**Background**

Builders of small automatic machines need a compact AC servo motor for axes that must stay put when the power fails. The motor turns the load directly. A servo drive in a cabinet feeds it and reads its position. It bolts to a standard 60 mm servo face, so it can replace motors already in the field.

**Goals**

- 200 W from a 220 V three-phase drive: 0.64 N m at 3000 rpm continuously, 1.92 N m peak, and up to 6500 rpm briefly.
- Absolute position at 23 bits a turn. Turns are also counted while the drive is off, from a 3.6 V battery in the cabinet, at 50 µA or less.
- A holding brake that holds 1.3 N m without power and releases at 24 V DC, less 10 %, drawing at most 0.5 A.
- Power and encoder cables unplug at the motor.

**Constraints**

- Volume: 20,000 a year.
- Face: 60 mm square flange, 50 h7 pilot 3 mm high, four M5 screws on a 70 mm circle.
- Shaft: 14 h6, 30 mm long, keyway for a 5 x 5 key, M5 thread in the end.
- Shaft load: 245 N radial at mid-extension with 74 N axial. Bearings last 25,000 h at 3000 rpm.
- At most 130 mm behind the mounting face, 76 mm high with its connectors, and 1.5 kg.
- IP67 with cables fitted. Rated load at 40 °C ambient on an aluminium plate of 250 x 250 x 6 mm.
- The encoder can be reached without disturbing the shaft bearings.
- The maker is a motor firm with machining, winding, moulding and electronics assembly, and regular suppliers of castings, forgings, extrusions, pressings, powder parts, rubber, springs, plating and catalogue components.

The designer's answer:

The shaft load and the length pull against each other, so I start there. Rated torque follows from the power: 200 W / 314 rad/s = 0.64 N m. The side load of 245 N acts 15 mm in front of the mounting face, outside both bearings, so the front bearing carries more than the load itself.

**Where the brake goes**

Rotor, brake and encoder must share 130 mm. The brake can sit behind the rear bearing or between the rotor and that bearing. I put it between. The bearing centres are then 81.5 mm apart, at 11 and 92.5 mm from the face, and the front one carries 245 x 107.5 / 81.5 = 323 N. With the brake outside, the rear bearing would move forward by the brake's 27.75 mm. The front load would rise to 363 N, and a 6002 would last about 20,000 h, which is too short.

The front bearing also has to pass through the stator, because I want to build and balance the rotor as one unit and lower it in from the rear. The stator bore is 35 mm. A 6202 is 35 mm outside and will not pass. A thin 6902 passes but lasts only about 14,000 h. The 6002, 32 mm outside, passes with 1.5 mm a side and gives (5590/323)³ million turns, or about 29,000 h at 3000 rpm.

The rear bearing is a 6000, held by a clamp plate with three screws. It takes the 74 N of thrust plus at most 60 N from a wave washer that preloads the floating front bearing. With its 78 N of radial load that makes an equivalent load of about 265 N, or (4550/265)³ million turns, about 28,000 h. The washer is 0.35 mm thick and presses with 44 N when squeezed by its nominal 1.1 mm. If it is 20 % too stiff, and the shoulders of housing, bracket and shaft, each held to 0.05 mm, squeeze it by 0.15 mm more, it reaches 44 x 1.2 x 1.25 / 1.1 = 60 N. One of 0.4 mm would reach 89 N, and the bearing would last only about 20,000 h. Fixing the rear end matters for the encoder, since the shaft and the aluminium body grow differently by about 0.06 mm over 70 K. That movement goes to the front bearing.

The shaft is C45, hardened under the seal lip and ground. At the step in front of the bearing it sees 245 x 20.5 = 5,020 N mm, or 19 MPa in a 14 mm section; tripled for the notch, 57 MPa, against C45's fatigue strength of over 200 MPa.

**Copper inside a 60 mm square**

The stator is 56 mm outside, which leaves 2 mm of housing wall at the flats. It has twelve teeth and the rotor ten poles, on a 25 mm stack with an air gap of 0.5 mm. A one-piece lamination would have to be wound through its slot openings, and a 1.5 mm lane for the needle would take about a fifth of the coil's build. I split the sheet instead: a star of teeth joined by bridges about 0.5 mm thick at the bore, and a yoke pressed over the tooth tips. Coils are wound on moulded bobbins and slid on from outside. The bridges leak some flux, which I accept.

Each bobbin carries 76 turns of 0.355 wire. I estimate 24.4 V per 1000 rpm, so 73 V at rated speed and 159 V at 6500 rpm, 61 V under the 220 V supply. Rated power then needs 200 / (1.73 x 73) = 1.6 A, and the peak torque about 4.8 A. Epoxy fills the slots and covers the coil ends and the connection board, to carry heat out and keep the joints still.

The stator is shrunk into the housing. Yoke and bore tolerances leave 0.04 to 0.14 mm of interference. At 200 °C the housing bore has grown by about 0.22 mm, so the stator drops in. A rigid yoke would stress the wall to 0.14 / 56 x 71,000 = 178 MPa at the tightest; A380 yields near 160, so true stress and creep must be worked out. The least fit would vanish near 93 °C if both parts were equally hot. The stator runs hotter than the housing, which helps, and two lugs of the resin straddle a cast rib to stop it turning; their strength when hot, at 1,920 / 22.5 = 85 N, is still to be calculated.

The rotor's ten magnets are glued on flats under a 0.2 mm stainless sleeve. At 6500 rpm each 4 g magnet pulls outward with 28 N, and the ten together load the sleeve to about 9 MPa.

**A brake gap of 0.15 mm**

Six springs press an armature on a friction disc with 129 N. Two faces at a mean radius of 18.3 mm give 129 x 0.0183 x 2 x 0.35 = 1.65 N m at the lining's least friction. If friction fell to 0.28, 1.3 N m would remain. The 8.5 W coil takes 0.35 A at 24 V.

Pull falls quickly as the gap grows, so the pieces that set it are finished to size: spacers and armature are ground and the disc is faced. If every band adds up, the new gap lies between 0.09 and 0.21 mm. I estimate release up to 0.29 mm, hot and at 21.6 V. The magnet body is pressed from powder, which forms the coil groove directly, and is ground at its poles.

**Counting turns beside a magnet coil**

For 23 bits I use a reflective optical chip over a 26 mm glass disc. A magnetic sensor for the fine position would sit in the brake's stray field. The optical chip draws too much for the battery, so two micropower magnetic latches, not in the model yet, are to count whole turns from a ring magnet on the encoder hub. The shaft turns freely on battery only when the brake is released, which is just when its field is present. The ring magnet therefore ends only 0.6 mm under the board, and the hub screw is non-magnetic stainless. The optical gap is 1.7 mm, set by a moulded carrier on the rear bracket.

**No loose lead near the rotor**

Phase and brake leads could run from a connector to the coils, but they would lie in the 5 to 7.5 mm between the potting and the brake, where the shaft turns. Instead the power socket is itself a plug on its underside. Its blades enter three forks on the connection board and two on the brake's spool. Each phase has its own plastic cell. The earth blade is one piece with a lug screwed to the housing, and stands 0.8 mm above the others, so it makes first. Only the seven thin encoder leads remain. They lie behind the rear bearing, in a loop that lets the cover lift 20 mm.

**Castings, pressings and the build**

At 20,000 a year the housing, rear bracket and encoder cover are die-cast A380, machined at their seats. An extruded body would need a separate front plate, with one more joint to seal and to keep concentric. Here the front bearing seat and the stator seat both open to the rear and can be turned in one holding. The million sheets a year of each kind are stamped, as are the terminals, and the plastic parts are moulded. Bearings, O-rings, lip seal, magnets and encoder chip are bought, and the brake springs are coiled from wire.

The potted stator goes into the hot housing. Rotor, brake, bracket and rear bearing are joined outside, where the disc's teeth can be found by eye, and lowered in on a guide. Hub, disc, carrier, board and cover follow, then the earth lug and power socket, and last the oil seal. For service the encoder cover comes off alone. To open the motor further the power socket must come off first, since its blades hold in the brake's forks, and the sealant round the earth blade has to be cut.

**Check against the brief**

- Continuous and peak torque, 6500 rpm: to be tested. I estimate 1.95 N m at 4.8 A, barely enough; a shortfall means a longer stack. At 6500 rpm the winding's drop must be checked against the 61 V left.
- Rated load at 40 °C: to be tested. I estimate 85 to 95 °C at the frame and 130 °C in the winding.
- Position at 23 bits: to be tested for run-out. Battery draw: about 20 µA estimated, to be tested.
- Brake: 1.65 N m, met by calculation. Current 0.35 A, met. Release at 21.6 V: to be tested.
- Unplugging cables: met, with two sockets.
- Flange 60 mm, pilot 50 h7, bolt circle 70 mm and shaft end 14 h6: met.
- Bearing life: about 29,000 h in front, met by calculation. Behind, about 28,000 h with the wave washer at its stiffest, 60 N: met by calculation. The grease's life at 85 to 95 °C has yet to be worked out. Whether the washer's least force, about 20 N, still keeps the front bearing quiet has to be tested.
- Length behind the face: 114 mm of 130, met. Height: 68.7 mm of 76 at the sockets, met; the cable plugs and their seals, not drawn yet, have 7.3 mm left. Mass: 1.3 kg of 1.5, met.
- IP67: to be tested. O-rings and gaskets are squeezed 20 %, and the lip seal is the doubtful place: friction on a 95 °C frame takes NBR to its limit near 100 °C, so it must become FKM.
- Encoder access: met. The cover has its own three screws.

Weak spots that stay open: there is no thermometer in the winding, so protection rests on the drive's thermal model, which the buyer must confirm. The encoder header is good for 105 °C, only some 10 K above the hottest frame I expect, so a warmer board needs another. The motor's peak torque can overpower the brake, which is for holding and not for stopping. The encoder socket's pad lies straight behind one mounting screw, so that screw needs a short or ball-ended key.

design.py (build123d, millimetres) builds the pieces and their assembly, and ends with product, the parts list, where each made piece names the folder of its shop programs. Its other words: bodies: what moves as one, the first standing still; joins: how the copies of a body hold; joints: a tree, each at 0 in the pose drawn; after: joints that move first; flexible: thin and springy; stops: copies that meet at the end of a range; springs: their two ends; cables: drawn only; order: each copy with the way it comes from, and how far; show: about six seconds of the product at work; stands: false if it is held, hung or bolted down; mounted: what a wall, door or bench holds; part_of: the larger machine; in_place: wound, tied or threaded where it sits; carries: the load of its use; yearly: how many are made in a year; spec: the ratings, loads, sizes and flows of such a product; drives: what moves each axis; tools: tool points with their payload; tolerances: datums, sizes and fits that matter, by piece. Part 1 of 2:

FILE: design.py
"""AC servo motor: 200 W, 220 V, 60 mm flange, with holding brake and 23-bit absolute encoder.

Pieces on the motor's axis are built along Z, which runs rearward from the mounting face.
Y points up, toward the sockets, and X toward the side that carries the encoder socket.
"""
from functools import cache
from math import cos, radians, sin, tan

from build123d import *


# Flange and pilot: the standard face of a 60 mm servo motor
FRAME = 60
FLANGE_T = 6.5
FLANGE_R, FLANGE_BLEND = 4.5, 0.8
EDGE = 0.4
BOLT_CIRCLE, BOLT_HOLE = 70, 5.5  # ISO 273 clearance for M5
PILOT_D, PILOT_H = 50, 3  # h7
POCKET_IN, POCKET_OUT, POCKET_DEPTH, POCKET_RIB = 19, 22.5, 2.5, 5
POCKET_DRAFT, POCKET_R = 4, 0.8
LEAD_IN = 0.5

# Body
HOUSING_L, BRACKET_L, COVER_L = 70, 28, 16
BRACKET_Z = HOUSING_L
COVER_Z = BRACKET_Z + BRACKET_L
RELIEF, RELIEF_R, RIB_R = 19.5, 5.5, 1.5
BODY_SCREW, GROOVE_R, LUG_T = (26.7, 16.4), 3, 4.5
BODY_DRAFT = 0.7  # of bracket and cover
COVER_INSET = BRACKET_L * tan(radians(BODY_DRAFT))
COVER_EDGE_R = 0.8
PAD_X, PAD_W, PAD_L, PAD_TOP, PAD_R = 18.7, 19.6, 14, 31.8, 2
PAD_SIDE, PAD_SLOPE = 22.4, 30  # the pad's side ends at this height and runs in at this angle

# Shaft end: that of a 60 mm servo motor, with a keyway for a DIN 6885 key of 5 x 5
SHAFT_D, SHAFT_OUT, SHAFT_CHAMFER = 14, 30, 0.8  # h6
KEY_W, KEY_DEPTH, KEY_L = 5, 3, 25
END_THREAD, END_SINK = 5, 6.4
END_DEPTH = 12

# Oil seal and bearings
SEAL_D, SEAL_Z, SEAL_EYE, SEAL_MOUTH = 27, 0.7, 17.2, 1
SEAL_W, SEAL_SHOULDER = 4, 23
WASHER = (26, 31, 0.35)  # wave washer: bore, outside, thickness; 44 N as fitted, and 60 N at most, for the rear bearing's life
WASHER_GAP = 0.9  # at least 0.75: housing, bracket and shaft each hold their shoulders to plus or minus 0.05
FRONT_BEARING, FRONT_RACE = (15, 32, 9), 20.4  # 6002: it passes the stator's bore with 3 to spare, and bears 245 N on the shaft for 29000 h
REAR_BEARING, REAR_RACE = (10, 26, 8), 15.1  # 6000
FRONT_BEARING_Z, BALL_SHARE = 6.5, 0.6
JOURNAL_FIT, SEAT_FIT, SPIGOT_FIT = 0.005, 0.01, 0.05  # k5, H6, h7 in H8
PRESS_FIT, HUB_FIT, SEAL_FIT = 0.04, 0.02, 0.1  # sheets on a knurl or in notches, sintered hub on a knurl, seal case
STATOR_FIT, YOKE_BAND = 0.1, 0.04  # shrunk into an H6 bore at 200 C; the yoke's rim is held to plus or minus the band

# Inside of the housing
WALL_Z, HUB_R = 3, 18
HUB_END = FRONT_BEARING_Z + FRONT_BEARING[2]
KEY_RIB, KEY_LUG, KEY_AT, KEY_GRIP, KEY_GAP, KEY_DRAFT = 3, 4, 22.5, 3, 0.8, 8  # two lugs of the potting straddle a cast rib: they clock the stator and keep it from turning
CORE_DRAFT, CAST_R, FLOOR_R = 2.5, 1.2, 0.5
STATOR_STOP = 54.6  # bore in front of the stator's shoulder
FRONT_SPIGOT, REAR_SPIGOT, SPIGOT_L, SPIGOT_SEAT_L = 56.6, 52.6, 3.5, 4
CORD, CORD_GROOVE, CORD_DEPTH, CORD_AT = 1, 1.4, 0.8, 1.6  # O-rings and gaskets, squeezed 20 %

# Stator: 12 teeth, each with 76 turns of 0.355 wire, 3.9 ohm a phase; 24.4 V at 1000 rpm, 0.64 N m at 1.55 A when hot and 1.95 N m at 4.8 A.
# At rated load and 40 C, 55 W leave by the body and a plate of 250 x 250 x 6: the frame reaches 85 to 95 C, the winding 130 C.
SLOTS, SHEET_T, SHEETS = 12, 0.5, 50
STACK_L = SHEETS * SHEET_T
STACK_Z = 18
STACK_MID, STACK_END = STACK_Z + STACK_L / 2, STACK_Z + STACK_L
STATOR_D, STATOR_BORE = 56, 35
TOOTH_W, SHOE_AT, YOKE_AT, TIP_AT = 4.4, 18.6, 25, 25.4  # distances from the axis
SHOE_W, BRIDGE_AT, SHEET_R = 6.4, 18, 0.3
BOBBIN_WALL, BOBBIN_CROWN = 0.8, 0.1
BOBBIN_PLAY = (0.2, 0.5, 0.15)  # across the tooth, along the stack, under the yoke
BOBBIN_H = YOKE_AT - SHOE_AT - BOBBIN_PLAY[2]
BOBBIN_IN_W, BOBBIN_OUT_W, OVERHANG = 9.6, 12.5, 4.2
COIL_IN_W, COIL_OUT_W, COIL_WIRE = 9.9, 12.4, 0.355
PIN, PIN_L, PIN_POINT, PIN_X, PIN_AT, PIN_DEPTH, POST = 0.8, 6.5, 0.3, 3.3, 25.1, 3, 2.4
POTTING_L, POTTING_COVER = 4.7, 0.5  # over the coil ends, and over the pins' points
POTTING_FRONT, POTTING_REAR = (52.6, 37), (55.6, 35.4)  # outside and bore; the front end lies over the bearing's hub
BOARD_T, STAND_OFF = 1.6, 1
RING_D, RING_BORE, RING_PIN_HOLE, RING_LEAD_HOLE = 54, 36, 1.5, 1.4  # connection board
PIN_FOOT = STACK_END + POTTING_L - PIN_DEPTH
RING_Z = STACK_END + POTTING_L + STAND_OFF
POTTING_START, POTTING_END = STACK_Z - POTTING_L, PIN_FOOT + PIN_L + POTTING_COVER

# Rotor: 10 poles, 0.5 air gap, 0.32 kg cm2
POLES, CORE_AT, CORE_RIB = 10, 14, 0.6
ROTOR_D, SLEEVE_T, SLEEVE_PLAY, MAGNET_PLAY = 34, 0.2, 0.2, 0.1
MAGNET_D, MAGNET_W = ROTOR_D - 2 * SLEEVE_T - SLEEVE_PLAY, 8.4
BALANCE_D, BALANCE_BORE, BALANCE_T = 33.1, 15.91, 1.5
COLLAR_D, CORE_SEAT_D, NECK_D, HUB_SEAT_D, TAIL_D, STUB_D = 19, 16, 15, 13, 12, 8
SHAFT_END, STUB_DEPTH, STUB_SINK, STUB_PLAY = 100, 8, 4, 0.04

# Inside of the rear bracket, from its joint face
WEB_Z, WEB_T = 17, 3
SEAT_Z, SEAT_SHOULDER = 18.5, 22
BEARING_PROUD = 0.15  # more than the 0.12 by which a bearing may be narrower, so that the clamp always grips
BOSS_Z = SEAT_Z + REAR_BEARING[2] - BEARING_PROUD
REAR_BEARING_Z = BRACKET_Z + SEAT_Z
REAR_BEARING_END = REAR_BEARING_Z + REAR_BEARING[2]
WELL_IN, WELL_OUT, WELL_RIB, RIB_ANGLE = 15.4, 23.5, 5, 15
CLAMP_T, CLAMP_FLAT, CLAMP_AT, CLAMP_EAR, CLAMP_ANGLE = 1.5, 15, 16.8, 3.4, RIB_ANGLE + 60
COVER_SCREW, COVER_SINK = (25.6, -15.2), (5, 6.5)
CORED_D, CORED_DEPTH = 4.2, 10
COVER_WALL = 2.5

# Brake: six springs press with 129 N at R18.3. They hold 1.65 N m at the lining's least friction of 0.35, and still 1.3 N m at 0.28.
# 1320 turns of 0.212 wire take 0.35 A at 24 V. At 120 C and 21.6 V they pull with 240 N across the new gap, with 160 N across 0.25,
# and still release the brake when the gap has worn to 0.29.
BRAKE_D, BRAKE_L, BRAKE_BORE, BRAKE_AT = 52, 20, 14, 23
GROOVE_IN, GROOVE_OUT, GROOVE_DEPTH = 13, 20, 16
BRAKE_GAP = 0.15
FACED_BAND, GROUND_BAND = 0.02, 0.005  # plus or minus, on each face of the disc, and of armature and spacers
ARMATURE_D, ARMATURE_T, ARMATURE_BORE = 51.4, 2.8, 15
DISC_D, DISC_T, LINING_BORE, DISC_RELIEF = 40, 3, 33, 0.3
PLATE_T, PLATE_BORE, PLATE_R, PLATE_FLAT, PLATE_CORNER = 1.8, 24, 26.8, 20.3, 10
SPACER_D, SPACER_WALL, SPACER_PLAY, SPACER_ANGLE = 4.5, 0.9, 0.3, 30
FIXING_AT, FIXING_ANGLE = 18.6, RIB_ANGLE + 30
SPACER_L = BRAKE_GAP + ARMATURE_T + DISC_T
SPRINGS, SPRING_D, SPRING_WIRE, SPRING_COILS, SPRING_FREE = 6, 3.9, 0.7, 12, 15.6
SPRING_HOLE, SPRING_DEPTH = 4.2, 12
SPRING_L = SPRING_DEPTH + BRAKE_GAP
PUNCH_LAND = 0.2
SPOOL_L, SPOOL_WALL, SPOOL_TAPER, SPOOL_DRAFT = 15.7, 0.9, 0.1, 0.15
SPOOL_IN, SPOOL_OUT = GROOVE_IN + 0.1, GROOVE_OUT - 0.1
SPOOL_CORE = SPOOL_IN + SPOOL_DRAFT + SPOOL_WALL
WINDING_R, BRAKE_WIRE, WIRE_SLOT = SPOOL_OUT - 0.3, 0.212, 1  # over the winding's tape; the slot lets the wire's start out
TONGUE, TONGUE_PLAY, NOTCH_PLAY = (6, 2.6, 4), 0.2, 0.5  # of the spool, for its terminals: width, height, length; room in the body and in the armature
TEETH, TEETH_W, TEETH_ROOT, TEETH_TIP, TEETH_R, TEETH_PLAY, HUB_L = 12, 2.6, 8.9, 10.8, 0.4, 0.08, 5
TEETH_FLARE = 0.7  # lead-in on each flank of the disc's teeth
POLE_Z = BRACKET_Z + WEB_Z - BRAKE_L
ARMATURE_Z = POLE_Z - BRAKE_GAP - ARMATURE_T
DISC_Z = ARMATURE_Z - DISC_T
PLATE_Z = DISC_Z - PLATE_T
SPOOL_Z = POLE_Z + GROOVE_DEPTH - SPOOL_L
HUB_CLEAR = 0.6  # from the armature
BRAKE_HUB_Z = ARMATURE_Z - HUB_CLEAR - HUB_L

# Encoder
CODE_D, CODE_BORE, CODE_T, CODE_TRACK = 26, 12, 1, 10.7
CODE_PLAY = 0.2  # the disc is centred by its tracks on the fitted hub before its glue cures
CODE_HUB_L, CODE_NOSE, CODE_FLANGE, CODE_FLANGE_T, CODE_SEAT = 5.5, 13, 18, 1, 2.9
CODE_BORE_DEPTH = SHAFT_END - REAR_BEARING_END + 0.3  # the screw, with thread locker, draws the hub against the bearing's inner ring
TURN_MAGNET, TURN_SENSOR_AT = (15, 11.9, 2), 7.3  # for the count of turns, also in the stray field of the released brake: outside, bore, thickness
CARRIER_D, CARRIER_PILOT, CARRIER_H, CARRIER_WALL, CARRIER_AT, CARRIER_BOSS = 44.4, 48, 6.65, 1.4, 19, 5
CARRIER_PLAY, CARRIER_HOLE = 0.4, 2.6
CARRIER_Z = BRACKET_Z + BOSS_Z
ENCODER_Z = CARRIER_Z + CARRIER_H
ENCODER_D, ENCODER_BORE = 44.4, 8
HEADER, HEADER_AT, HEADER_ANGLE, HEADER_PITCH = (5.35, 9, 3.2), 14.5, 48, 1  # Molex Pico-Clasp, seven ways
PLUG, PLUG_GRIP = (5, 7.8, 1.9), (1.75, 8, 2.8)  # nose, and the part that stays outside
PLUG_OUT, PLUG_FIT = PLUG_GRIP[0], 0.04  # the friction lock is drawn as a tight fit
SENSOR, SENSOR_ANGLE = (5, 5, 0.9), 180  # 1.7 above the code disc

# Power socket
POWER_Z = 58
POWER_BASE, POWER_BASE_H, POWER_BASE_R = (28, 18), 4.9, 2.5
POWER_SHROUD, POWER_H, SHROUD_R, SHROUD_WALL = (15.2, 11.6), 8.7, 1.8, 1.1
POWER_SCREWS, POWER_SEAT, POWER_NOTCH, POWER_HOLE = (23.2, 13.2), 2.9, 2.2, 2.4
POWER_DIVIDER, DIVIDER_T, PLUG_HOLE, PLUG_HOLE_DEPTH = (-1.85, 1), 1, 1.4, 3.4
POWER_ROOM, POWER_ROOM_R, POWER_ROOM_H, POWER_FLOOR = (19, 11.6), 4.8, 2.9, 1.5
POWER_GASKET, POWER_GASKET_R = (22.2, 14.8), 6.4  # middle line
PLASTIC_DRAFT = 1

# The power socket is a plug on its underside: its blades enter forks on the stator's board and on the brake's spool, so no lead lies near the rotor.
# Each phase has a cell of its own in a hood that lines the window: over 4 of air and 5 of creepage to the housing, over 5.5 to the 24 V circuit.
PHASE_PITCH, PHASE_ROW, BRAKE_PITCH, BRAKE_X, BRAKE_ROW = 3.7, 3.2, 3, 3, -2.9
PHASE_PINS = [(k * PHASE_PITCH, PHASE_ROW) for k in (1, 0, -1)]  # U, V, W
BRAKE_PINS = [(BRAKE_X + side * BRAKE_PITCH / 2, BRAKE_ROW) for side in (1, -1)]
BLADE_W, BLADE_T, BLADE_TOP = 1, 0.6, 7.3
FORK_W, FORK_T, FORK_H, FORK_BASE, FORK_TINE = 2.6, 0.5, 5.3, 1, 0.7
FORK_THROAT, FORK_MOUTH, FORK_ENTRY = BLADE_T - 0.08, 1.7, 2.8  # each tine presses with 4 N; the blade's tip ends so far under the fork's
PHASE_FORK_Y, BRAKE_FORK_Y = 19.6, 22  # heights of their legs over the axis
WRAP_L, WRAP_TURNS = 3, 8  # the end of a leg that takes the brake's wire
PHASE_LEG = POWER_Z - PHASE_ROW - RING_Z + 0.5
BRAKE_LEG = SPOOL_Z + SPOOL_WALL + WRAP_L - POWER_Z + BRAKE_ROW
PHASE_TAIL, BRAKE_TAIL = (y - FORK_BASE / 2 + FORK_H - FORK_ENTRY - FRAME / 2 for y in (PHASE_FORK_Y, BRAKE_FORK_Y))
# A contact: width, thickness, length, and its tail's width and length. The tails are long, to yield to the forks, and wide, to find them.
POWER_BLADE = (BLADE_W, BLADE_T, BLADE_TOP - PHASE_TAIL, 1.6, POWER_ROOM_H + 0.2 - PHASE_TAIL)
BRAKE_BLADE = (BLADE_W, BLADE_T, BLADE_TOP - BRAKE_TAIL, 1.8, POWER_ROOM_H + 0.2 - BRAKE_TAIL)
HOOD_L, HOOD_WALL, HOOD_DRAFT, CELL_L, CELL_R, LEG_SLOT = 12.5, 0.8, 0.5, 3.5, 0.5, (1.8, 3)
HOOD = (3 * PHASE_PITCH + HOOD_WALL, CELL_L + 2 * HOOD_WALL)  # at its tip
WINDOW_PLAY, WINDOW_R = 0.4, 1.6
WINDOWS = [((0, PHASE_ROW), (HOOD[0] + 2 * WINDOW_PLAY, HOOD[1] + 2 * WINDOW_PLAY)), ((BRAKE_X, -0.6), (6.7, 8))]  # middle and size, for hood and brake blades

# Earth: one piece from its screw to its blade, which stands highest, so that it makes first and breaks last
EARTH_AT, EARTH_THREAD, EARTH_SCREW_L, EARTH_HEAD_H = (-5.8, -2.6), 3.5, 4, 2.4
EARTH_W, EARTH_FOOT, EARTH_SHOULDER, EARTH_TOP = 5.6, 3.1, 2, 8.1
EARTH_SINK, EARTH_SEAT_L, EARTH_PLAY = 0.3, 6, 0.2  # a milled seat gives the lug bare metal and keeps it from turning
EARTH_PIN = (EARTH_AT[0] + EARTH_FOOT + 1.5 * BLADE_T, EARTH_AT[1])
EARTH_HOLE, EARTH_WELL, EARTH_WELL_DEPTH = 2, 3.2, 0.7  # in the socket's floor, filled with sealant

# Encoder leads: PTFE, bent to three diameters. They lie in a loop that lets the cover be lifted 20 mm or more.
SIGNAL_WIRE = 0.55  # AWG 30
SIGNAL_LOOP = [(7.5, 6, 109.5), (7.5, -3, 109.5), (14, -8.5, 109.5), (20.5, -3.5, 109.5), (21, 4, 108.8), (19.5, 10.5, 106.3)]  # middle of the bundle
BUNDLE = (0.32, 0.28)  # its wires lie in two staggered rows

# Encoder socket
SIGNAL_Z = COVER_Z + PAD_L / 2
SIGNAL_BASE, SIGNAL_SHROUD, SIGNAL_H = (12, 10.4), (10, 7.6), 4
SIGNAL_SCREWS, EAR_R, EAR_T, RECESS_DEPTH, RECESS_PLAY = 15.2, 1.6, 1.2, 2.8, 0.1
PAD_HOLES = (15.8, 8.6)
SIGNAL_GASKET, SIGNAL_GASKET_R = (9, 7.4), 2  # middle line
PASSAGE, PASSAGE_R, PASSAGE_FLOOR, PASSAGE_DRAFT = (6.8, 5.2), 1.5, 15.5, 2.5
LINER = (4, 3, 7.5)  # lines the passage: outside, bore, length
SIGNAL_PINS = [(0.75 * (k - 3), 0.9 * (-1) ** k) for k in range(7)]
SIGNAL_BLADE, SIGNAL_TAIL = (0.6, 0.4, 7.5, 0.6, 1.9), -1.5
SIGNAL_FLOOR, SIGNAL_KEY, SIGNAL_KEY_X = 2, (1, 0.9), 1.5  # a rib off the middle stops a reversed plug at the mouth

RUN_OUT, SHORT_RUN_OUT = 3, 1.75  # pitches that a tap drill goes past its thread

# ISO 4762 screws, and ISO 7048 for M3.5: pitch, head diameter, key, clearance hole
METRIC = {1.6: (0.35, 3, 1.5, 1.8), 2: (0.4, 3.8, 1.5, 2.2), 2.5: (0.45, 4.5, 2, 2.9), 3: (0.5, 5.5, 2.5, 3.4), 3.5: (0.6, 6, 3.4, 3.7), 5: (0.8, 8.5, 4, 5.5)}

LOW = (Align.CENTER, Align.CENTER, Align.MIN)
HIGH = (Align.CENTER, Align.CENTER, Align.MAX)


def turned(point, angle):
    """A point of the XY plane, turned about the axis."""
    c, s = cos(radians(angle)), sin(radians(angle))
    return point[0] * c - point[1] * s, point[0] * s + point[1] * c


def around(radius, count, start=0):
    return [turned((radius, 0), start + 360 * k / count) for k in range(count)]


def corners(size):
    return [(sx * size[0] / 2, sy * size[1] / 2) for sx, sy in ((1, 1), (-1, 1), (-1, -1), (1, -1))]


def slope(depth, angle):
    return depth * tan(radians(angle))


def half_section(*points, rounded=(), radius=0):
    """An (r, z) outline to revolve about Z; the corners listed in rounded get the radius."""
    with BuildSketch(Plane.XZ) as section:
        Polygon(*points, align=None)
        if rounded:
            fillet([v for v in section.vertices() if any(abs(v.X - points[k][0]) + abs(v.Y - points[k][1]) < 1e-6 for k in rounded)], radius)
    return section.sketch


def cornered(points):
    """A flat outline from (x, y, corner radius) points."""
    with BuildSketch() as outline:
        Polygon(*[p[:2] for p in points], align=None)
        for radius in sorted({p[2] for p in points}):
            fillet([v for v in outline.vertices() if any(p[2] == radius and abs(v.X - p[0]) + abs(v.Y - p[1]) < 1e-6 for p in points)], radius)
    return outline.sketch


def repeated(points, count):
    """The (x, y, corner radius) points of one sector, repeated round the axis."""
    return [(*turned(p, 360 * k / count), p[2]) for k in range(count) for p in points]


def top_plane(x, y, z):
    """A plane that looks up, out of the motor's top; its y runs toward the flange."""
    return Plane(origin=(x, y, z), x_dir=(1, 0, 0), z_dir=(0, 1, 0))


def drilled_depth(d, depth, run_out=RUN_OUT):
    """How deep the tap drill goes for a thread of that depth."""
    return depth + run_out * METRIC[d][0]


@cache
def tapped(d, depth, run_out=RUN_OUT):
    """A blind tapped hole that runs down from the origin, with the tap drill's run-out and point."""
    core, deep = (d - METRIC[d][0]) / 2, drilled_depth(d, depth, run_out)
    with BuildPart() as hole:
        revolve(half_section((0, 0), (0, -deep - slope(core, 20)), (core, -deep), (core, -depth), (d / 2, -depth), (d / 2, 0)), Axis.Z)
    return hole.part


BOLTS = around(BOLT_CIRCLE / 2, 4, 45)
BODY_SCREWS = [turned(BODY_SCREW, 90 * k) for k in range(4)]
CORED_HOLES = [turned(COVER_SCREW, -90 * k) for k in range(4)]
COVER_SCREWS = CORED_HOLES[:3]  # the socket's pad takes the fourth place
CLAMP_SCREWS = around(CLAMP_AT, 3, CLAMP_ANGLE)
CARRIER_SCREWS = around(CARRIER_AT, 3, RIB_ANGLE)
SPACERS = around(BRAKE_AT, 3, SPACER_ANGLE)
FIXINGS = around(FIXING_AT, 3, FIXING_ANGLE)
SPRING_SEATS = around(BRAKE_AT, SPRINGS)
TOOTH_ANGLES = [90 + 360 * k / SLOTS for k in range(SLOTS)]
COIL_PINS = [[turned((PIN_AT, side * PIN_X), angle) for side in (-1, 1)] for angle in TOOTH_ANGLES]
LEAD_HOLES = [(x, PHASE_FORK_Y) for x, _ in PHASE_PINS]
EARS = [(side * SIGNAL_SCREWS / 2, 0) for side in (1, -1)]
THREAD_DEPTH = {"body": 8.5, "cover": 6.5, "clamp": 5.5, "carrier": 4.8, "spacer": 5, "socket": 2.7, "ear": 3.5, "plug": 3.5}


# ---------------------------------------------------------------- castings

def body_outline(inset=0.0, grooves=()):
    """The square with a relief behind each mounting hole; on the sides listed, one rib is cut back for a screw head."""
    half, relief = FRAME / 2 - inset, RELIEF - inset
    wall, floor = BODY_SCREW[0] - GROOVE_R - inset, BODY_SCREW[1] - GROOVE_R - inset
    with BuildSketch() as outline:
        add(cornered(repeated([(half, relief, RIB_R - inset), (relief, relief, RELIEF_R + inset), (relief, half, RIB_R - inset)], 4)))
        for side in grooves:
            before = [Vector(v) for v in outline.vertices()]
            with Locations(Rot(0, 0, 90 * side) * Pos(wall, floor)):
                RectangleRounded(20, 20, GROOVE_R + inset, align=(Align.MIN, Align.MIN), mode=Mode.SUBTRACT)
            new = [v for v in outline.vertices() if all((Vector(v) - old).length > 1e-6 for old in before)]
            fillet(sorted(new, key=lambda v: Vector(v).length)[-2:], RIB_R - inset)
    return outline.sketch


def drafted_length(start, end, grooves=(), inset=0.0):
    """A length of the black rear section, which narrows toward the rear."""
    with BuildPart() as length:
        extrude(Pos(0, 0, start) * body_outline(inset + slope(start, BODY_DRAFT), grooves), end - start, dir=(0, 0, 1))
        draft(length.faces().sort_by(Axis.Z)[1:-1], Plane.XY.offset(start), BODY_DRAFT)
    return length.part


def sectors(inner, outer, rib, count, start, radius):
    """A ring that is cut into pockets by radial ribs."""
    with BuildSketch() as pockets:
        Circle(outer)
        Circle(inner, mode=Mode.SUBTRACT)
        with PolarLocations((inner + outer) / 2, count, start):
            Rectangle(2 * (outer - inner), rib, mode=Mode.SUBTRACT)
        fillet(pockets.vertices(), radius)
    return pockets.sketch


def pilot_pockets(above=0.0):
    """The four cast pockets of the pilot, carried on above its face."""
    more = slope(above, POCKET_DRAFT)
    with BuildPart() as pockets:
        mouths = sectors(POCKET_IN - more, POCKET_OUT + more, POCKET_RIB - 2 * more, 4, 45, POCKET_R + more)
        extrude(Pos(0, 0, -PILOT_H - above) * mouths, POCKET_DEPTH + above, dir=(0, 0, 1), taper=POCKET_DRAFT)
        fillet(pockets.edges().group_by(Axis.Z)[-1], FLOOR_R)
    return pockets.part


def front_trough():
    """The cast trough round the front bearing's hub; a rib across its bottom keys the stator."""
    lean, wall, top = slope(HUB_END - WALL_Z, CORE_DRAFT), STATOR_STOP / 2 - 0.4, POTTING_START - KEY_GAP
    with BuildPart() as rib:
        with BuildSketch(Plane.XZ):
            Trapezoid(KEY_RIB + 2 * slope(top, CORE_DRAFT), top, 90 - CORE_DRAFT, align=(Align.CENTER, Align.MIN))
        extrude(amount=FRAME / 2)
        fillet(rib.edges().filter_by(Axis.Y).group_by(Axis.Z)[-1], FLOOR_R)
    with BuildPart() as trough:
        revolve(half_section((HUB_R, HUB_END), (HUB_R + lean, WALL_Z), (wall - lean, WALL_Z), (wall, HUB_END), rounded=(1, 2), radius=CAST_R), Axis.Z)
        add(rib.part, mode=Mode.SUBTRACT)
        fillet(trough.edges(Select.NEW), FLOOR_R)
    return trough.part


def housing_bores():
    """Seal seat, front bearing seat, stator seat and spigot seat."""
    seal, seat, seal_end, seat_z = SEAL_D / 2, (FRONT_BEARING[1] + SEAT_FIT) / 2, SEAL_Z + SEAL_W, FRONT_BEARING_Z - WASHER_GAP
    stator, spigot, step = STATOR_D / 2, FRONT_SPIGOT / 2, HOUSING_L - SPIGOT_SEAT_L
    return [(seal + SEAL_MOUTH, -PILOT_H), (seal, SEAL_MOUTH - PILOT_H), (seal, seal_end), (SEAL_SHOULDER / 2, seal_end), (SEAL_SHOULDER / 2, seat_z),
            (seat, seat_z), (seat, HUB_END - LEAD_IN), (seat + LEAD_IN, HUB_END), (STATOR_STOP / 2, HUB_END), (STATOR_STOP / 2, STACK_Z), (stator, STACK_Z),
            (stator, step - 2 * LEAD_IN), (spigot, step), (spigot, HOUSING_L - 0.6), (spigot + 0.3, HOUSING_L)]


def housing_body(stock=0.0):
    """Flange and body, blended at the ends of the reliefs."""
    with BuildPart() as housing:
        with Locations((0, 0, FLANGE_T)):
            Box(FRAME + 10, FRAME + 10, FLANGE_T + stock, align=HIGH)
        extrude(Pos(0, 0, FLANGE_T) * body_outline(), HOUSING_L - FLANGE_T + stock)
        fillet(housing.faces().filter_by(Plane.XY).sort_by(Axis.Z)[1].inner_wires()[0].edges(), FLANGE_BLEND)
        with BuildSketch(Plane.XY.offset(-stock)):
            RectangleRounded(FRAME, FRAME, FLANGE_R)
        extrude(amount=HOUSING_L + 2 * stock, mode=Mode.INTERSECT)
    return housing.part


def make_housing():
    with BuildPart() as housing:
        add(housing_body())
        chamfer(housing.edges().group_by(Axis.Z)[0], EDGE)
        Cylinder(PILOT_D / 2, PILOT_H, align=HIGH)
        chamfer(housing.edges().group_by(Axis.Z)[0], LEAD_IN)
        add(pilot_pockets(), mode=Mode.SUBTRACT)
        revolve(half_section((0, -PILOT_H), *housing_bores(), (0, HOUSING_L)), Axis.Z, mode=Mode.SUBTRACT)
        add(front_trough(), mode=Mode.SUBTRACT)
        with Locations(Plane.XY.rotated((180, 0, 0))), Locations(*BOLTS):
            CounterSinkHole(BOLT_HOLE / 2, BOLT_HOLE / 2 + EDGE, FLANGE_T, 90)
        with Locations(*[(x, y, HOUSING_L) for x, y in BODY_SCREWS]):
            add(tapped(3, THREAD_DEPTH["body"]), mode=Mode.SUBTRACT)
        with BuildSketch(top_plane(0, FRAME / 2, POWER_Z)):
            for middle, size in WINDOWS:
                with Locations(middle):
                    RectangleRounded(*size, WINDOW_R)
            with Locations(EARTH_AT):
                Circle(EARTH_THREAD / 2)  # tapped through inside the gasket
        extrude(amount=-8, mode=Mode.SUBTRACT)
        with BuildSketch(top_plane(0, FRAME / 2, POWER_Z)):
            with Locations((EARTH_AT[0] + EARTH_SEAT_L / 2, EARTH_AT[1])):
                SlotCenterToCenter(EARTH_SEAT_L, EARTH_W + EARTH_PLAY)
        extrude(amount=-EARTH_SINK, mode=Mode.SUBTRACT)
        with Locations(top_plane(0, FRAME / 2, POWER_Z)), Locations(*corners(POWER_SCREWS)):
            add(tapped(2, THREAD_DEPTH["socket"], SHORT_RUN_OUT), mode=Mode.SUBTRACT)  # blind, since they lie outside the gasket
    return housing.part


def spigot_profile(bore, face, way):
    """A spigot's outside from its shoulder to its end, with the O-ring's groove and a lead-in."""
    r, root = (bore - SPIGOT_FIT) / 2, bore / 2 - CORD_DEPTH
    near, far = CORD_AT - CORD_GROOVE / 2, CORD_AT + CORD_GROOVE / 2
    return [(radius, face + way * z) for radius, z in ((r, 0), (r, near), (root, near), (root, far), (r, far), (r, SPIGOT_L - EDGE), (r - EDGE, SPIGOT_L))]


def bracket_body(stock=0.0):
    """The bracket's outside between its joint faces."""
    with BuildPart() as bracket:
        add(drafted_length(-stock, LUG_T))
        add(drafted_length(LUG_T, BRACKET_L + stock, range(4)))
    return bracket.part


def bracket_wells(above=0.0):
    """Six cast wells between the ribs round the rear bearing's hub."""
    more = slope(above, CORE_DRAFT)
    with BuildPart() as wells:
        mouths = sectors(WELL_IN - more, WELL_OUT + more, WELL_RIB - 2 * more, 6, RIB_ANGLE, CAST_R + more)
        extrude(Pos(0, 0, BOSS_Z + above) * mouths, WEB_Z + WEB_T - BOSS_Z - above, taper=CORE_DRAFT)
        fillet(wells.edges().group_by(Axis.Z)[0], FLOOR_R)
    return wells.part


def cored_holes(above=0.0):
    """A cored hole lightens each whole rib; the cover's screws find their threads at the bottom."""
    with BuildPart() as holes:
        with Locations(*[(x, y, BRACKET_L - CORED_DEPTH) for x, y in CORED_HOLES]):
            Cone(CORED_D / 2 - slope(CORED_DEPTH, CORE_DRAFT), CORED_D / 2 + slope(above, CORE_DRAFT), CORED_DEPTH + above, align=LOW)
    return holes.part


def bracket_bores():
    """Brake seat, rear bearing seat and the encoder carrier's seat."""
    brake, seat, pilot, end = (BRAKE_D + SPIGOT_FIT) / 2, (REAR_BEARING[1] + SEAT_FIT) / 2, CARRIER_PILOT / 2, BRACKET_L + SPIGOT_L
    return [(brake + LEAD_IN, -SPIGOT_L), (brake, LEAD_IN - SPIGOT_L), (brake, WEB_Z), (SEAT_SHOULDER / 2, WEB_Z), (SEAT_SHOULDER / 2, SEAT_Z), (seat, SEAT_Z),
            (seat, BOSS_Z - LEAD_IN), (seat + LEAD_IN, BOSS_Z), (pilot, BOSS_Z), (pilot, end - 0.3), (pilot + 0.3, end)]


def make_rear_bracket():
    with BuildPart() as bracket:
        add(bracket_body())
        revolve(half_section((0, 0), *spigot_profile(FRONT_SPIGOT, 0, -1), (0, -SPIGOT_L)), Axis.Z)
        revolve(half_section((0, BRACKET_L), *spigot_profile(REAR_SPIGOT, BRACKET_L, 1), (0, BRACKET_L + SPIGOT_L)), Axis.Z)
        revolve(half_section((0, -SPIGOT_L), *bracket_bores(), (0, BRACKET_L + SPIGOT_L)), Axis.Z, mode=Mode.SUBTRACT)
        add(bracket_wells(), mode=Mode.SUBTRACT)
        add(cored_holes(), mode=Mode.SUBTRACT)
        with Locations(*BODY_SCREWS):
            Cylinder(METRIC[3][3] / 2, LUG_T, align=LOW, mode=Mode.SUBTRACT)
        with Locations(*[(x, y, WEB_Z) for x, y in FIXINGS]):
            Cylinder(METRIC[2.5][3] / 2, WEB_T, align=LOW, mode=Mode.SUBTRACT)
        for spots, z, d, use in ((COVER_SCREWS, BRACKET_L - CORED_DEPTH, 2.5, "cover"), (CLAMP_SCREWS, BOSS_Z, 2.5, "clamp"), (CARRIER_SCREWS, BOSS_Z, 2, "carrier")):
            with Locations(*[(x, y, z) for x, y in spots]):
                add(tapped(d, THREAD_DEPTH[use]), mode=Mode.SUBTRACT)
    return bracket.part


def pad_section(stock=0.0):
    """The pad seen along the axis, at the joint face."""
    inner, outer, top = PAD_X - PAD_W / 2, PAD_X + PAD_W / 2, PAD_TOP + stock
    foot = PAD_SIDE - slope(PAD_W / 2, PAD_SLOPE)
    with BuildSketch() as section:
        Polygon((inner, top), (inner, foot), (PAD_X, foot), (outer, PAD_SIDE), (outer, top), align=None)
        fillet(section.vertices().group_by(Axis.X)[-1].sort_by(Axis.Y)[0], RIB_R)
    return section.sketch


def socket_pad(stock=0.0):
    """The raised pad over the upper corner."""
    with BuildPart() as pad:
        extrude(pad_section(stock), PAD_L, dir=(0, 0, 1))
        draft([face for face in pad.faces().sort_by(Axis.Z)[1:-1] if face.center().Y < PAD_TOP], Plane.XY, BODY_DRAFT)
        front, rear = PAD_W / 2, PAD_W / 2 - slope(PAD_L, BODY_DRAFT)
        plan = cornered([(x, y, PAD_R) for x, y in ((-front, 0), (-rear, -PAD_L), (rear, -PAD_L), (front, 0))])
        extrude(top_plane(PAD_X, 0, 0) * plan, FRAME, dir=(0, 1, 0), mode=Mode.INTERSECT)
    return pad.part


def cover_body(stock=0.0):
    """The bracket's outline carried on; the lower rib is whole as far as the pad reaches."""
    with BuildPart() as cover:
        add(drafted_length(PAD_L, COVER_L, range(4), COVER_INSET))
        fillet(cover.edges().group_by(Axis.Z)[-1], COVER_EDGE_R)
        add(drafted_length(-stock, PAD_L, range(3), COVER_INSET))
        add(socket_pad(stock))
    return cover.part


def cover_room():
    """The cast room for the encoder, behind the spigot's seat."""
    r, floor = REAR_SPIGOT / 2 - 0.45, COVER_L - COVER_WALL
    return half_section((0, SPIGOT_SEAT_L), (r, SPIGOT_SEAT_L), (r - slope(floor - SPIGOT_SEAT_L, CORE_DRAFT), floor), (0, floor), rounded=(2,), radius=CAST_R)


def cover_seat():
    r = REAR_SPIGOT / 2
    return [(r + 0.3, 0), (r, 0.6), (r, SPIGOT_SEAT_L)]


def lead_passage(above=0.0):
    """The cored way from the socket's recess down into the cover."""
    more, top = slope(above, PASSAGE_DRAFT), PAD_TOP - RECESS_DEPTH + above
    with BuildPart() as passage:
        with BuildSketch(top_plane(PAD_X, top, PAD_L / 2)):
            RectangleRounded(PASSAGE[0] + 2 * more, PASSAGE[1] + 2 * more, PASSAGE_R + more)
        extrude(amount=PASSAGE_FLOOR - top, taper=PASSAGE_DRAFT)
    return passage.part


def eared_outline(play=0.0):
    """The encoder socket's base with its two ears."""
    with BuildSketch() as base:
        RectangleRounded(SIGNAL_BASE[0] + 2 * play, SIGNAL_BASE[1] + 2 * play, EAR_R + play)
        SlotCenterToCenter(SIGNAL_SCREWS, 2 * (EAR_R + play))
    return base.sketch


def make_encoder_cover():
    top = top_plane(PAD_X, PAD_TOP, PAD_L / 2)
    with BuildPart() as cover:
        add(cover_body())
        revolve(half_section((0, 0), *cover_seat(), (0, SPIGOT_SEAT_L)), Axis.Z, mode=Mode.SUBTRACT)
        revolve(cover_room(), Axis.Z, mode=Mode.SUBTRACT)
        extrude(top * eared_outline(RECESS_PLAY), -RECESS_DEPTH, mode=Mode.SUBTRACT)
        add(lead_passage(), mode=Mode.SUBTRACT)
        with Locations(top.offset(-RECESS_DEPTH)), Locations(*EARS):
            add(tapped(1.6, THREAD_DEPTH["ear"]), mode=Mode.SUBTRACT)
        with Locations(top), Locations(*corners(PAD_HOLES)):
            add(tapped(2, THREAD_DEPTH["plug"]), mode=Mode.SUBTRACT)  # for the screws of the encoder cable's plug
        with Locations(*[(x, y, COVER_L) for x, y in COVER_SCREWS]):
            CounterBoreHole(METRIC[2.5][3] / 2, COVER_SINK[0] / 2, COVER_SINK[1], COVER_L)
    return cover.part


# ---------------------------------------------------------------- rotor

def shaft_steps():
    """The shaft's diameters from front to rear, each with the place where it ends."""
    collar = FRONT_BEARING_Z + FRONT_BEARING[2]
    return [(SHAFT_D, FRONT_BEARING_Z - 1), (FRONT_BEARING[0] + JOURNAL_FIT, collar), (COLLAR_D, STACK_Z - BALANCE_T), (CORE_SEAT_D, STACK_END + BALANCE_T + 1),
            (NECK_D, BRAKE_HUB_Z), (HUB_SEAT_D, BRAKE_HUB_Z + HUB_L + LEAD_IN), (TAIL_D, REAR_BEARING_Z), (REAR_BEARING[0] + JOURNAL_FIT, REAR_BEARING_END - 0.3), (STUB_D - STUB_PLAY, SHAFT_END)]


def shaft_profile():
    """The shaft's (r, z) outline, with a lead-in on each seat."""
    steps, points, start = shaft_steps(), [], -SHAFT_OUT
    for k, (d, end) in enumerate(steps):
        lead = SHAFT_CHAMFER if k == 0 else 0.3
        front = [(d / 2 - lead, start), (d / 2, start + lead)] if d <= COLLAR_D and end <= STACK_Z else [(d / 2, start)]
        rear = [(d / 2, end - 0.3), (d / 2 - 0.3, end)] if end > FRONT_BEARING_Z + FRONT_BEARING[2] else [(d / 2, end)]
        points, start = points + front + rear, end
    return points


def make_shaft():
    front = Plane(origin=(0, 0, -SHAFT_OUT), z_dir=(0, 0, -1))
    with BuildPart() as shaft:
        revolve(half_section((0, -SHAFT_OUT), *shaft_profile(), (0, SHAFT_END)), Axis.Z)
        with BuildSketch(top_plane(0, SHAFT_D / 2, -SHAFT_OUT)):
            SlotOverall(2 * KEY_L, KEY_W, rotation=90)
        extrude(amount=-KEY_DEPTH, mode=Mode.SUBTRACT)
        for face, d, depth, sink in ((front, END_THREAD, END_DEPTH, END_SINK), (Plane.XY.offset(SHAFT_END), 3, STUB_DEPTH, STUB_SINK)):
            with Locations(face):
                add(tapped(d, depth), mode=Mode.SUBTRACT)
                Cone(0, sink / 2, sink / 2, align=HIGH, mode=Mode.SUBTRACT)
    return shaft.part


def rotor_corners():
    """Ten flats for the magnets, with a rib between each two."""
    y = (MAGNET_W + MAGNET_PLAY) / 2
    return repeated([(CORE_AT + CORE_RIB, -y, SHEET_R), (CORE_AT, -y, 0.05), (CORE_AT, y, 0.05), (CORE_AT + CORE_RIB, y, SHEET_R)], POLES)


def make_rotor_sheet():
    with BuildPart() as sheet:
        extrude(cornered(rotor_corners()), SHEET_T)
        Hole((CORE_SEAT_D - PRESS_FIT) / 2)
    return sheet.part


def make_magnet():
    with BuildPart() as magnet:
        with BuildSketch():
            Circle(MAGNET_D / 2)
            with Locations((CORE_AT, 0)):
                Rectangle(MAGNET_D, MAGNET_W, align=(Align.MIN, Align.CENTER), mode=Mode.INTERSECT)
        extrude(amount=STACK_L)
    return magnet.part


def ring(outside, bore, length):
    with BuildPart() as piece:
        Cylinder(outside / 2, length, align=LOW)
        Hole(bore / 2)
    return piece.part


def make_balance_plate():
    return ring(BALANCE_D, BALANCE_BORE, BALANCE_T)


def make_rotor_sleeve():
    return ring(ROTOR_D, ROTOR_D - 2 * SLEEVE_T, STACK_L + 2 * BALANCE_T)


# ---------------------------------------------------------------- stator

def star_corners():
    """Twelve teeth on shoes, which thin bridges join at the bore."""
    tip, w, half = TIP_AT + PRESS_FIT / 2, TOOTH_W / 2, 180 / SLOTS
    return repeated([(SHOE_AT, -SHOE_W / 2, SHEET_R), (SHOE_AT, -w, 0.05), (tip, -w, SHEET_R), (tip, w, SHEET_R), (SHOE_AT, w, 0.05), (SHOE_AT, SHOE_W / 2, SHEET_R),
                     (*turned((BRIDGE_AT, 0), half), SHEET_R)], SLOTS)


def yoke_corners():
    """Twelve flats, each with a notch for a tooth's tip."""
    w, half = TOOTH_W / 2, 180 / SLOTS
    return repeated([(YOKE_AT, -w, 0.1), (TIP_AT, -w, 0.25), (TIP_AT, w, 0.25), (YOKE_AT, w, 0.1), (YOKE_AT, slope(YOKE_AT, half), SHEET_R)], SLOTS)


def make_star_sheet():
    with BuildPart() as sheet:
        extrude(cornered(star_corners()), SHEET_T)
        Hole(STATOR_BORE / 2)
    return sheet.part


def make_yoke_sheet():
    with BuildPart() as sheet:
        Cylinder((STATOR_D + STATOR_FIT) / 2, SHEET_T, align=LOW)
        extrude(cornered(yoke_corners()), SHEET_T, mode=Mode.SUBTRACT)
    return sheet.part


# A bobbin's Z runs out along its tooth from the shoe, and its Y rearward from the middle of the stack.
BOBBIN_WINDOW = (TOOTH_W + BOBBIN_PLAY[0], STACK_L + BOBBIN_PLAY[1])
BOBBIN_TUBE = (BOBBIN_WINDOW[0] + 2 * BOBBIN_WALL, BOBBIN_WINDOW[1] + 2 * BOBBIN_WALL)
POST_TOP = STACK_L / 2 + POTTING_L
PIN_Z = PIN_AT - SHOE_AT
LEAD_Z = BOBBIN_H - 2 * BOBBIN_WALL


@cache
def bobbin_body():
    """Tube, cheeks, pin posts and the board's stand-off, before the holes."""
    inner, outer, under = BOBBIN_IN_W / 2, BOBBIN_OUT_W / 2, BOBBIN_H - BOBBIN_WALL
    with BuildPart() as bobbin:
        with BuildSketch(Plane.XZ):
            Polygon((-inner, 0), (inner, 0), (inner, BOBBIN_WALL), (0, BOBBIN_WALL + BOBBIN_CROWN), (-inner, BOBBIN_WALL), align=None)
            Polygon((-outer, under), (0, under - BOBBIN_CROWN), (outer, under), (outer, BOBBIN_H), (-outer, BOBBIN_H), align=None)
        extrude(amount=STACK_L / 2 + OVERHANG, both=True)
        with BuildSketch():
            RectangleRounded(*BOBBIN_TUBE, BOBBIN_WALL)
        extrude(amount=BOBBIN_H)
        with Locations((-PIN_X, POST_TOP, under), (PIN_X, POST_TOP, under)):
            Box(POST, POTTING_L - 0.3, PIN_Z + POST / 2 - under, align=(Align.CENTER, Align.MAX, Align.MIN))
        with Locations((0, POST_TOP + STAND_OFF, under)):
            Box(2, POTTING_L, BOBBIN_WALL, align=(Align.CENTER, Align.MAX, Align.MIN))
    return bobbin.part


def make_bobbin():
    with BuildPart() as bobbin:
        add(bobbin_body())
        Box(*BOBBIN_WINDOW, BOBBIN_H, align=LOW, mode=Mode.SUBTRACT)
        with Locations((-PIN_X, POST_TOP, PIN_Z), (PIN_X, POST_TOP, PIN_Z)):
            Box(PIN - 0.02, PIN_DEPTH, PIN - 0.02, align=(Align.CENTER, Align.MAX, Align.CENTER), mode=Mode.SUBTRACT)
    return bobbin.part


@cache
def coil_body():
    """The winding's outside, which widens with the slot, and its two ends, which rise to the pins."""
    low, high, top = BOBBIN_WALL + BOBBIN_CROWN, BOBBIN_H - BOBBIN_WALL - BOBBIN_CROWN, POST_TOP + STAND_OFF / 2
    with BuildPart() as coil:
        for z, width in ((low, COIL_IN_W), (high, COIL_OUT_W)):
            build = (width - BOBBIN_TUBE[0]) / 2
            with BuildSketch(Plane.XY.offset(z)):
                RectangleRounded(width, BOBBIN_TUBE[1] + 2 * build, BOBBIN_WALL + build)
        loft(ruled=True)
        for x in (-PIN_X, PIN_X):
            with BuildLine(mode=Mode.PRIVATE) as lead:
                FilletPolyline((x, STACK_L / 2 + 2, LEAD_Z), (x, top, LEAD_Z), (x, top, PIN_Z - PIN / 2), radius=0.4)
            with BuildSketch(Plane(lead.line @ 0, z_dir=(0, 1, 0))):
                Circle(COIL_WIRE / 2)
            sweep(path=lead.line)
    return coil.part


def make_coil():
    with BuildPart() as coil:
        add(coil_body())
        with BuildSketch():
            RectangleRounded(*BOBBIN_TUBE, BOBBIN_WALL)
        extrude(amount=BOBBIN_H, mode=Mode.SUBTRACT)
    return coil.part


def make_coil_pin():
    with BuildPart() as pin:
        Box(PIN, PIN, PIN_L, align=LOW)
        chamfer(pin.edges().group_by(Axis.Z)[-1], PIN_POINT)
    return pin.part


def tooth_place(angle):
    return Rot(0, 0, angle) * Location(Plane(origin=(SHOE_AT, 0, STACK_MID), x_dir=(0, 1, 0), z_dir=(1, 0, 0)))


def fork_corners(leg):
    """A terminal, flat: two tines with a throat and a flared mouth, on a leg that runs toward -X."""
    w, slot, low = FORK_W / 2, FORK_W / 2 - FORK_TINE, -FORK_BASE / 2
    top = low + FORK_H
    tine = [(w, top, 0.15), (FORK_MOUTH / 2, top, 0.15), (FORK_THROAT / 2, top - 0.8, 0.4), (FORK_THROAT / 2, top - 1.2, 0.4), (slot, top - 1.9, 0.4), (slot, -low, 0.4)]
    return [(w, low, 0.25), *tine, *[(-x, y, r) for x, y, r in reversed(tine)], (-w, -low, 0.25), (-leg, -low, 0.25), (-leg, low, 0.25)]


def fork(leg):
    with BuildPart() as terminal:
        extrude(cornered(fork_corners(leg)), FORK_T, dir=(0, 0, 1))
    return terminal.part


def make_phase_terminal():
    return fork(PHASE_LEG)


def make_brake_terminal():
    return fork(BRAKE_LEG)


def fork_places(pins, height, way):
    """Under the socket's blades; way is 1 for legs that run forward, -1 for legs that run rearward."""
    return [Location(Plane(origin=(x + way * FORK_T / 2, height, POWER_Z - y), x_dir=(0, 0, way), z_dir=(-way, 0, 0))) for x, y in pins]


PHASE_FORKS, BRAKE_FORKS = fork_places(PHASE_PINS, PHASE_FORK_Y, 1), fork_places(BRAKE_PINS, BRAKE_FORK_Y, -1)
PIN_PLACES = [Pos(*spot, PIN_FOOT) * Rot(0, 0, angle) for pair, angle in zip(COIL_PINS, TOOTH_ANGLES) for spot in pair]


def make_potting():
    """Resin between the coils and over their ends, the board and its pins; only the three forks stand out. z = 0 is the mounting face."""
    with BuildPart() as potting:
        with BuildSketch(Plane.XY.offset(STACK_Z)):
            RegularPolygon(SHOE_AT + BOBBIN_H - 0.1, SLOTS, major_radius=False, rotation=180 / SLOTS)
            RegularPolygon(SHOE_AT + 0.1, SLOTS, major_radius=False, rotation=180 / SLOTS, mode=Mode.SUBTRACT)
        extrude(amount=STACK_L)
        for z, size, length in ((POTTING_START, POTTING_FRONT, POTTING_L), (STACK_END, POTTING_REAR, POTTING_END - STACK_END)):
            with Locations((0, 0, z)):
                add(ring(*size, length))
        with BuildSketch(Plane.XY.offset(POTTING_START)):
            with Locations((0, -KEY_AT)), GridLocations(KEY_RIB + KEY_LUG, 0, 2, 1):
                RectangleRounded(KEY_LUG, KEY_LUG, 1)
        extrude(amount=-KEY_GAP - KEY_GRIP, taper=KEY_DRAFT)
        with Locations(*[tooth_place(angle) for angle in TOOTH_ANGLES]):
            add(bobbin_body(), mode=Mode.SUBTRACT)
            add(coil_body(), mode=Mode.SUBTRACT)
        with Locations((0, 0, RING_Z)):
            add(ring(RING_D, RING_BORE, BOARD_T), mode=Mode.SUBTRACT)
        for places, piece in ((PIN_PLACES, make_coil_pin()), (PHASE_FORKS, make_phase_terminal())):
            with Locations(*places):
                add(piece, mode=Mode.SUBTRACT)
    return potting.part


def make_connection_board():
    with BuildPart() as board:
        add(ring(RING_D, RING_BORE, BOARD_T))
        with Locations(*[pin for pair in COIL_PINS for pin in pair]):
            Hole(RING_PIN_HOLE / 2)
        with Locations(*LEAD_HOLES):
            Hole(RING_LEAD_HOLE / 2)
    return board.part


# ---------------------------------------------------------------- brake

def coil_groove():
    """The coil's groove, with the slot that takes the spool's tongue and so clocks it."""
    with BuildSketch() as groove:
        Circle(GROOVE_OUT)
        with Locations((BRAKE_X, 0)):
            Rectangle(TONGUE[0] + 2 * TONGUE_PLAY, BRAKE_D / 2 + 1, align=(Align.CENTER, Align.MIN))
        Circle(GROOVE_IN, mode=Mode.SUBTRACT)
    return groove.sketch


def brake_blank(stock=0.0):
    """The magnet body as pressed; z = 0 is the pole face."""
    r, bore, edge = BRAKE_D / 2 + stock, BRAKE_BORE / 2, BRAKE_L - EDGE
    with BuildPart() as body:
        revolve(half_section((bore, -stock), (r, -stock), (r, edge), (r - PUNCH_LAND, edge), (r - PUNCH_LAND - EDGE, BRAKE_L), (bore, BRAKE_L)), Axis.Z)
        extrude(Pos(0, 0, -stock) * coil_groove(), GROOVE_DEPTH + stock, mode=Mode.SUBTRACT)
    return body.part

def make_brake_body():
    with BuildPart() as body:
        add(brake_blank())
        with Locations(*SPRING_SEATS):
            Cylinder(SPRING_HOLE / 2, SPRING_DEPTH, align=LOW, mode=Mode.SUBTRACT)
        with Locations(*SPACERS):
            add(tapped(2.5, THREAD_DEPTH["spacer"]), rotation=(180, 0, 0), mode=Mode.SUBTRACT)
        with Locations(*FIXINGS):
            Hole(2.5 / 2)  # M2.5, tapped through the groove's floor, where the spool covers it
    return body.part


def winding_room():
    thick = SPOOL_WALL + SPOOL_TAPER
    return [(SPOOL_OUT, SPOOL_WALL), (SPOOL_CORE, thick), (SPOOL_CORE, SPOOL_L - thick), (SPOOL_OUT, SPOOL_L - SPOOL_WALL)]


def wire_slot():
    """In the front cheek, for the start of the winding."""
    with BuildPart() as slot:
        with Locations((-WIRE_SLOT, SPOOL_CORE, 0)):
            Box(WIRE_SLOT, SPOOL_OUT - SPOOL_CORE, SPOOL_WALL + SPOOL_TAPER, align=(Align.CENTER, Align.MIN, Align.MIN))
    return slot.part


def make_brake_spool():
    """Its bore widens toward the front, where a tongue reaches through the armature with the two terminals."""
    width, height, length = TONGUE
    with BuildPart() as spool:
        revolve(half_section((SPOOL_IN + SPOOL_DRAFT, 0), (SPOOL_OUT, 0), *winding_room(), (SPOOL_OUT, SPOOL_L), (SPOOL_IN, SPOOL_L)), Axis.Z)
        with Locations((BRAKE_X, BRAKE_FORK_Y + height / 2, 0)):
            Box(width, 2 * height, SPOOL_WALL, align=(Align.CENTER, Align.MAX, Align.MIN))
        with BuildSketch():
            with Locations((BRAKE_X, BRAKE_FORK_Y)):
                Rectangle(width, height)
        extrude(amount=SPOOL_WALL - length, taper=PLASTIC_DRAFT)
        with Locations(*[(x, BRAKE_FORK_Y, SPOOL_WALL) for x, _ in BRAKE_PINS]):
            Box(FORK_T - 0.04, FORK_BASE - 0.04, length, align=HIGH, mode=Mode.SUBTRACT)
        add(wire_slot(), mode=Mode.SUBTRACT)
    return spool.part


def make_brake_coil():
    """The taped winding, and its two ends, which are wrapped on the terminals and soldered."""
    with BuildPart() as coil:
        revolve(half_section(*winding_room()), Axis.Z)
        Cylinder(WINDING_R, SPOOL_L, align=LOW, mode=Mode.INTERSECT)
        with BuildSketch(top_plane(0, BRAKE_FORK_Y, SPOOL_WALL + WRAP_L / 2)):
            with Locations(*[(x, 0) for x, _ in BRAKE_PINS]):
                Circle(BRAKE_WIRE / 2)
        extrude(amount=SPOOL_CORE - BRAKE_FORK_Y)
        with Locations(*[(x, BRAKE_FORK_Y, SPOOL_WALL + WRAP_L / 2) for x, _ in BRAKE_PINS]):
            Box(FORK_T + 2 * BRAKE_WIRE, FORK_BASE + 2 * BRAKE_WIRE, WRAP_TURNS * BRAKE_WIRE)
            Box(FORK_T, FORK_BASE, WRAP_L, mode=Mode.SUBTRACT)
    return coil.part


def make_brake_potting():
    """Resin round the winding and over its two joints; z = 0 is the spool's front."""
    with BuildPart() as potting:
        extrude(coil_groove(), SPOOL_L)
        Cylinder(BRAKE_D / 2 - 0.2, SPOOL_L, align=LOW, mode=Mode.INTERSECT)
        Cylinder(WINDING_R, SPOOL_L, align=LOW, mode=Mode.SUBTRACT)
        add(make_brake_spool(), mode=Mode.SUBTRACT)
        add(make_brake_coil(), mode=Mode.SUBTRACT)
        with Locations((0, 0, -SPOOL_Z)), Locations(*BRAKE_FORKS):
            add(make_brake_terminal(), mode=Mode.SUBTRACT)
    return potting.part


def notch_corners():
    """The armature's notch for the spool's tongue."""
    w, floor, top = TONGUE[0] / 2 + NOTCH_PLAY, BRAKE_FORK_Y - TONGUE[1] / 2 - NOTCH_PLAY, ARMATURE_D / 2 + 1.5
    return [(BRAKE_X + x, y, 1) for x, y in ((-w, floor), (w, floor), (w, top), (-w, top))]


def make_armature():
    with BuildPart() as armature:
        with BuildSketch():
            Circle(ARMATURE_D / 2)
            Circle(ARMATURE_BORE / 2, mode=Mode.SUBTRACT)
            with PolarLocations(BRAKE_AT + SPACER_D / 2, 3, SPACER_ANGLE):
                SlotCenterToCenter(SPACER_D, SPACER_D + SPACER_PLAY, mode=Mode.SUBTRACT)
            add(cornered(notch_corners()), mode=Mode.SUBTRACT)
        extrude(amount=ARMATURE_T)
    return armature.part


def plate_corners():
    """Three lobes for the screws, and three flats, one of which clears the coil's terminals."""
    half = (PLATE_FLAT - PLATE_R * cos(radians(60))) / sin(radians(60))
    return repeated([(*turned((PLATE_R, side * half), SPACER_ANGLE), PLATE_CORNER) for side in (-1, 1)], 3)


def make_brake_plate():
    with BuildPart() as plate:
        extrude(cornered(plate_corners()), PLATE_T)
        Hole(PLATE_BORE / 2)
        with Locations(*SPACERS):
            Hole(METRIC[2.5][3] / 2)
    return plate.part


def spline_outline(play=0.0, flare=0.0):
    """Twelve straight teeth; with play, the opening that slides on them, and with flare, its mouth."""
    root, tip, w = TEETH_ROOT + 3 * play + flare, TEETH_TIP + 3 * play + flare, TEETH_W / 2 + play + flare
    with BuildSketch() as teeth:
        with BuildLine():
            FilletPolyline(*[turned(corner, 360 * k / TEETH) for k in range(TEETH) for corner in ((root, -w), (tip, -w), (tip, w), (root, w))], radius=TEETH_R, close=True)
        make_face()
    return teeth.sketch


def hub_blank():
    """The hub before its bore; the teeth are chamfered at the end that enters the disc."""
    land, low = TEETH_TIP - PUNCH_LAND, HUB_L - LEAD_IN
    with BuildPart() as hub:
        extrude(spline_outline(), HUB_L)
        revolve(half_section((land - LEAD_IN, HUB_L), (land, low), (TEETH_TIP + 1, low), (TEETH_TIP + 1, HUB_L)), Axis.Z, mode=Mode.SUBTRACT)
    return hub.part


def make_brake_hub():
    with BuildPart() as hub:
        add(hub_blank())
        Hole((HUB_SEAT_D - HUB_FIT) / 2)
    return hub.part


def disc_blank(stock=0.0):
    """The disc as pressed: only its rim rubs, and its teeth are pointed at the front, to find those of the hub."""
    rim, lining, back = DISC_D / 2, LINING_BORE / 2, DISC_T - DISC_RELIEF
    with BuildPart() as disc:
        revolve(half_section((0, DISC_RELIEF), (lining, DISC_RELIEF), (lining, -stock), (rim, -stock), (rim, DISC_T + stock), (lining, DISC_T + stock), (lining, back), (0, back)), Axis.Z)
        extrude(spline_outline(TEETH_PLAY), DISC_T, mode=Mode.SUBTRACT)
        loft([Pos(0, 0, DISC_RELIEF) * spline_outline(TEETH_PLAY, TEETH_FLARE), Pos(0, 0, DISC_RELIEF + TEETH_FLARE) * spline_outline(TEETH_PLAY)], ruled=True, mode=Mode.SUBTRACT)
    return disc.part


def make_friction_disc():
    return disc_blank()


def make_brake_spacer():
    return ring(SPACER_D, SPACER_D - 2 * SPACER_WALL, SPACER_L)


def make_brake_spring():
    return ring(SPRING_D, SPRING_D - 2 * SPRING_WIRE, SPRING_L)


# ---------------------------------------------------------------- rear bearing and encoder

def clamp_corners():
    return [(*spot, 2 * CLAMP_FLAT - CLAMP_AT - CLAMP_EAR) for spot in around(2 * CLAMP_FLAT, 3, CLAMP_ANGLE)]


def make_bearing_clamp():
    with BuildPart() as clamp:
        extrude(cornered(clamp_corners()), CLAMP_T)
        Hole(SEAT_SHOULDER / 2)
        with Locations(*CLAMP_SCREWS):
            Hole(METRIC[2.5][3] / 2)
    return clamp.part


def make_encoder_hub():
    pilot, flange = (CODE_BORE - CODE_PLAY) / 2, CODE_SEAT - CODE_FLANGE_T
    with BuildPart() as hub:
        revolve(half_section((STUB_D / 2 + 0.3, 0), (CODE_NOSE / 2, 0), (CODE_NOSE / 2, flange), (CODE_FLANGE / 2, flange), (CODE_FLANGE / 2, CODE_SEAT), (pilot, CODE_SEAT),
                             (pilot, CODE_HUB_L - 0.3), (pilot - 0.3, CODE_HUB_L), (METRIC[3][3] / 2, CODE_HUB_L), (METRIC[3][3] / 2, CODE_BORE_DEPTH),
                             (STUB_D / 2, CODE_BORE_DEPTH), (STUB_D / 2, 0.3)), Axis.Z)
    return hub.part


def make_code_disc():
    return ring(CODE_D, CODE_BORE, CODE_T)


def make_turn_magnet():
    return ring(*TURN_MAGNET)
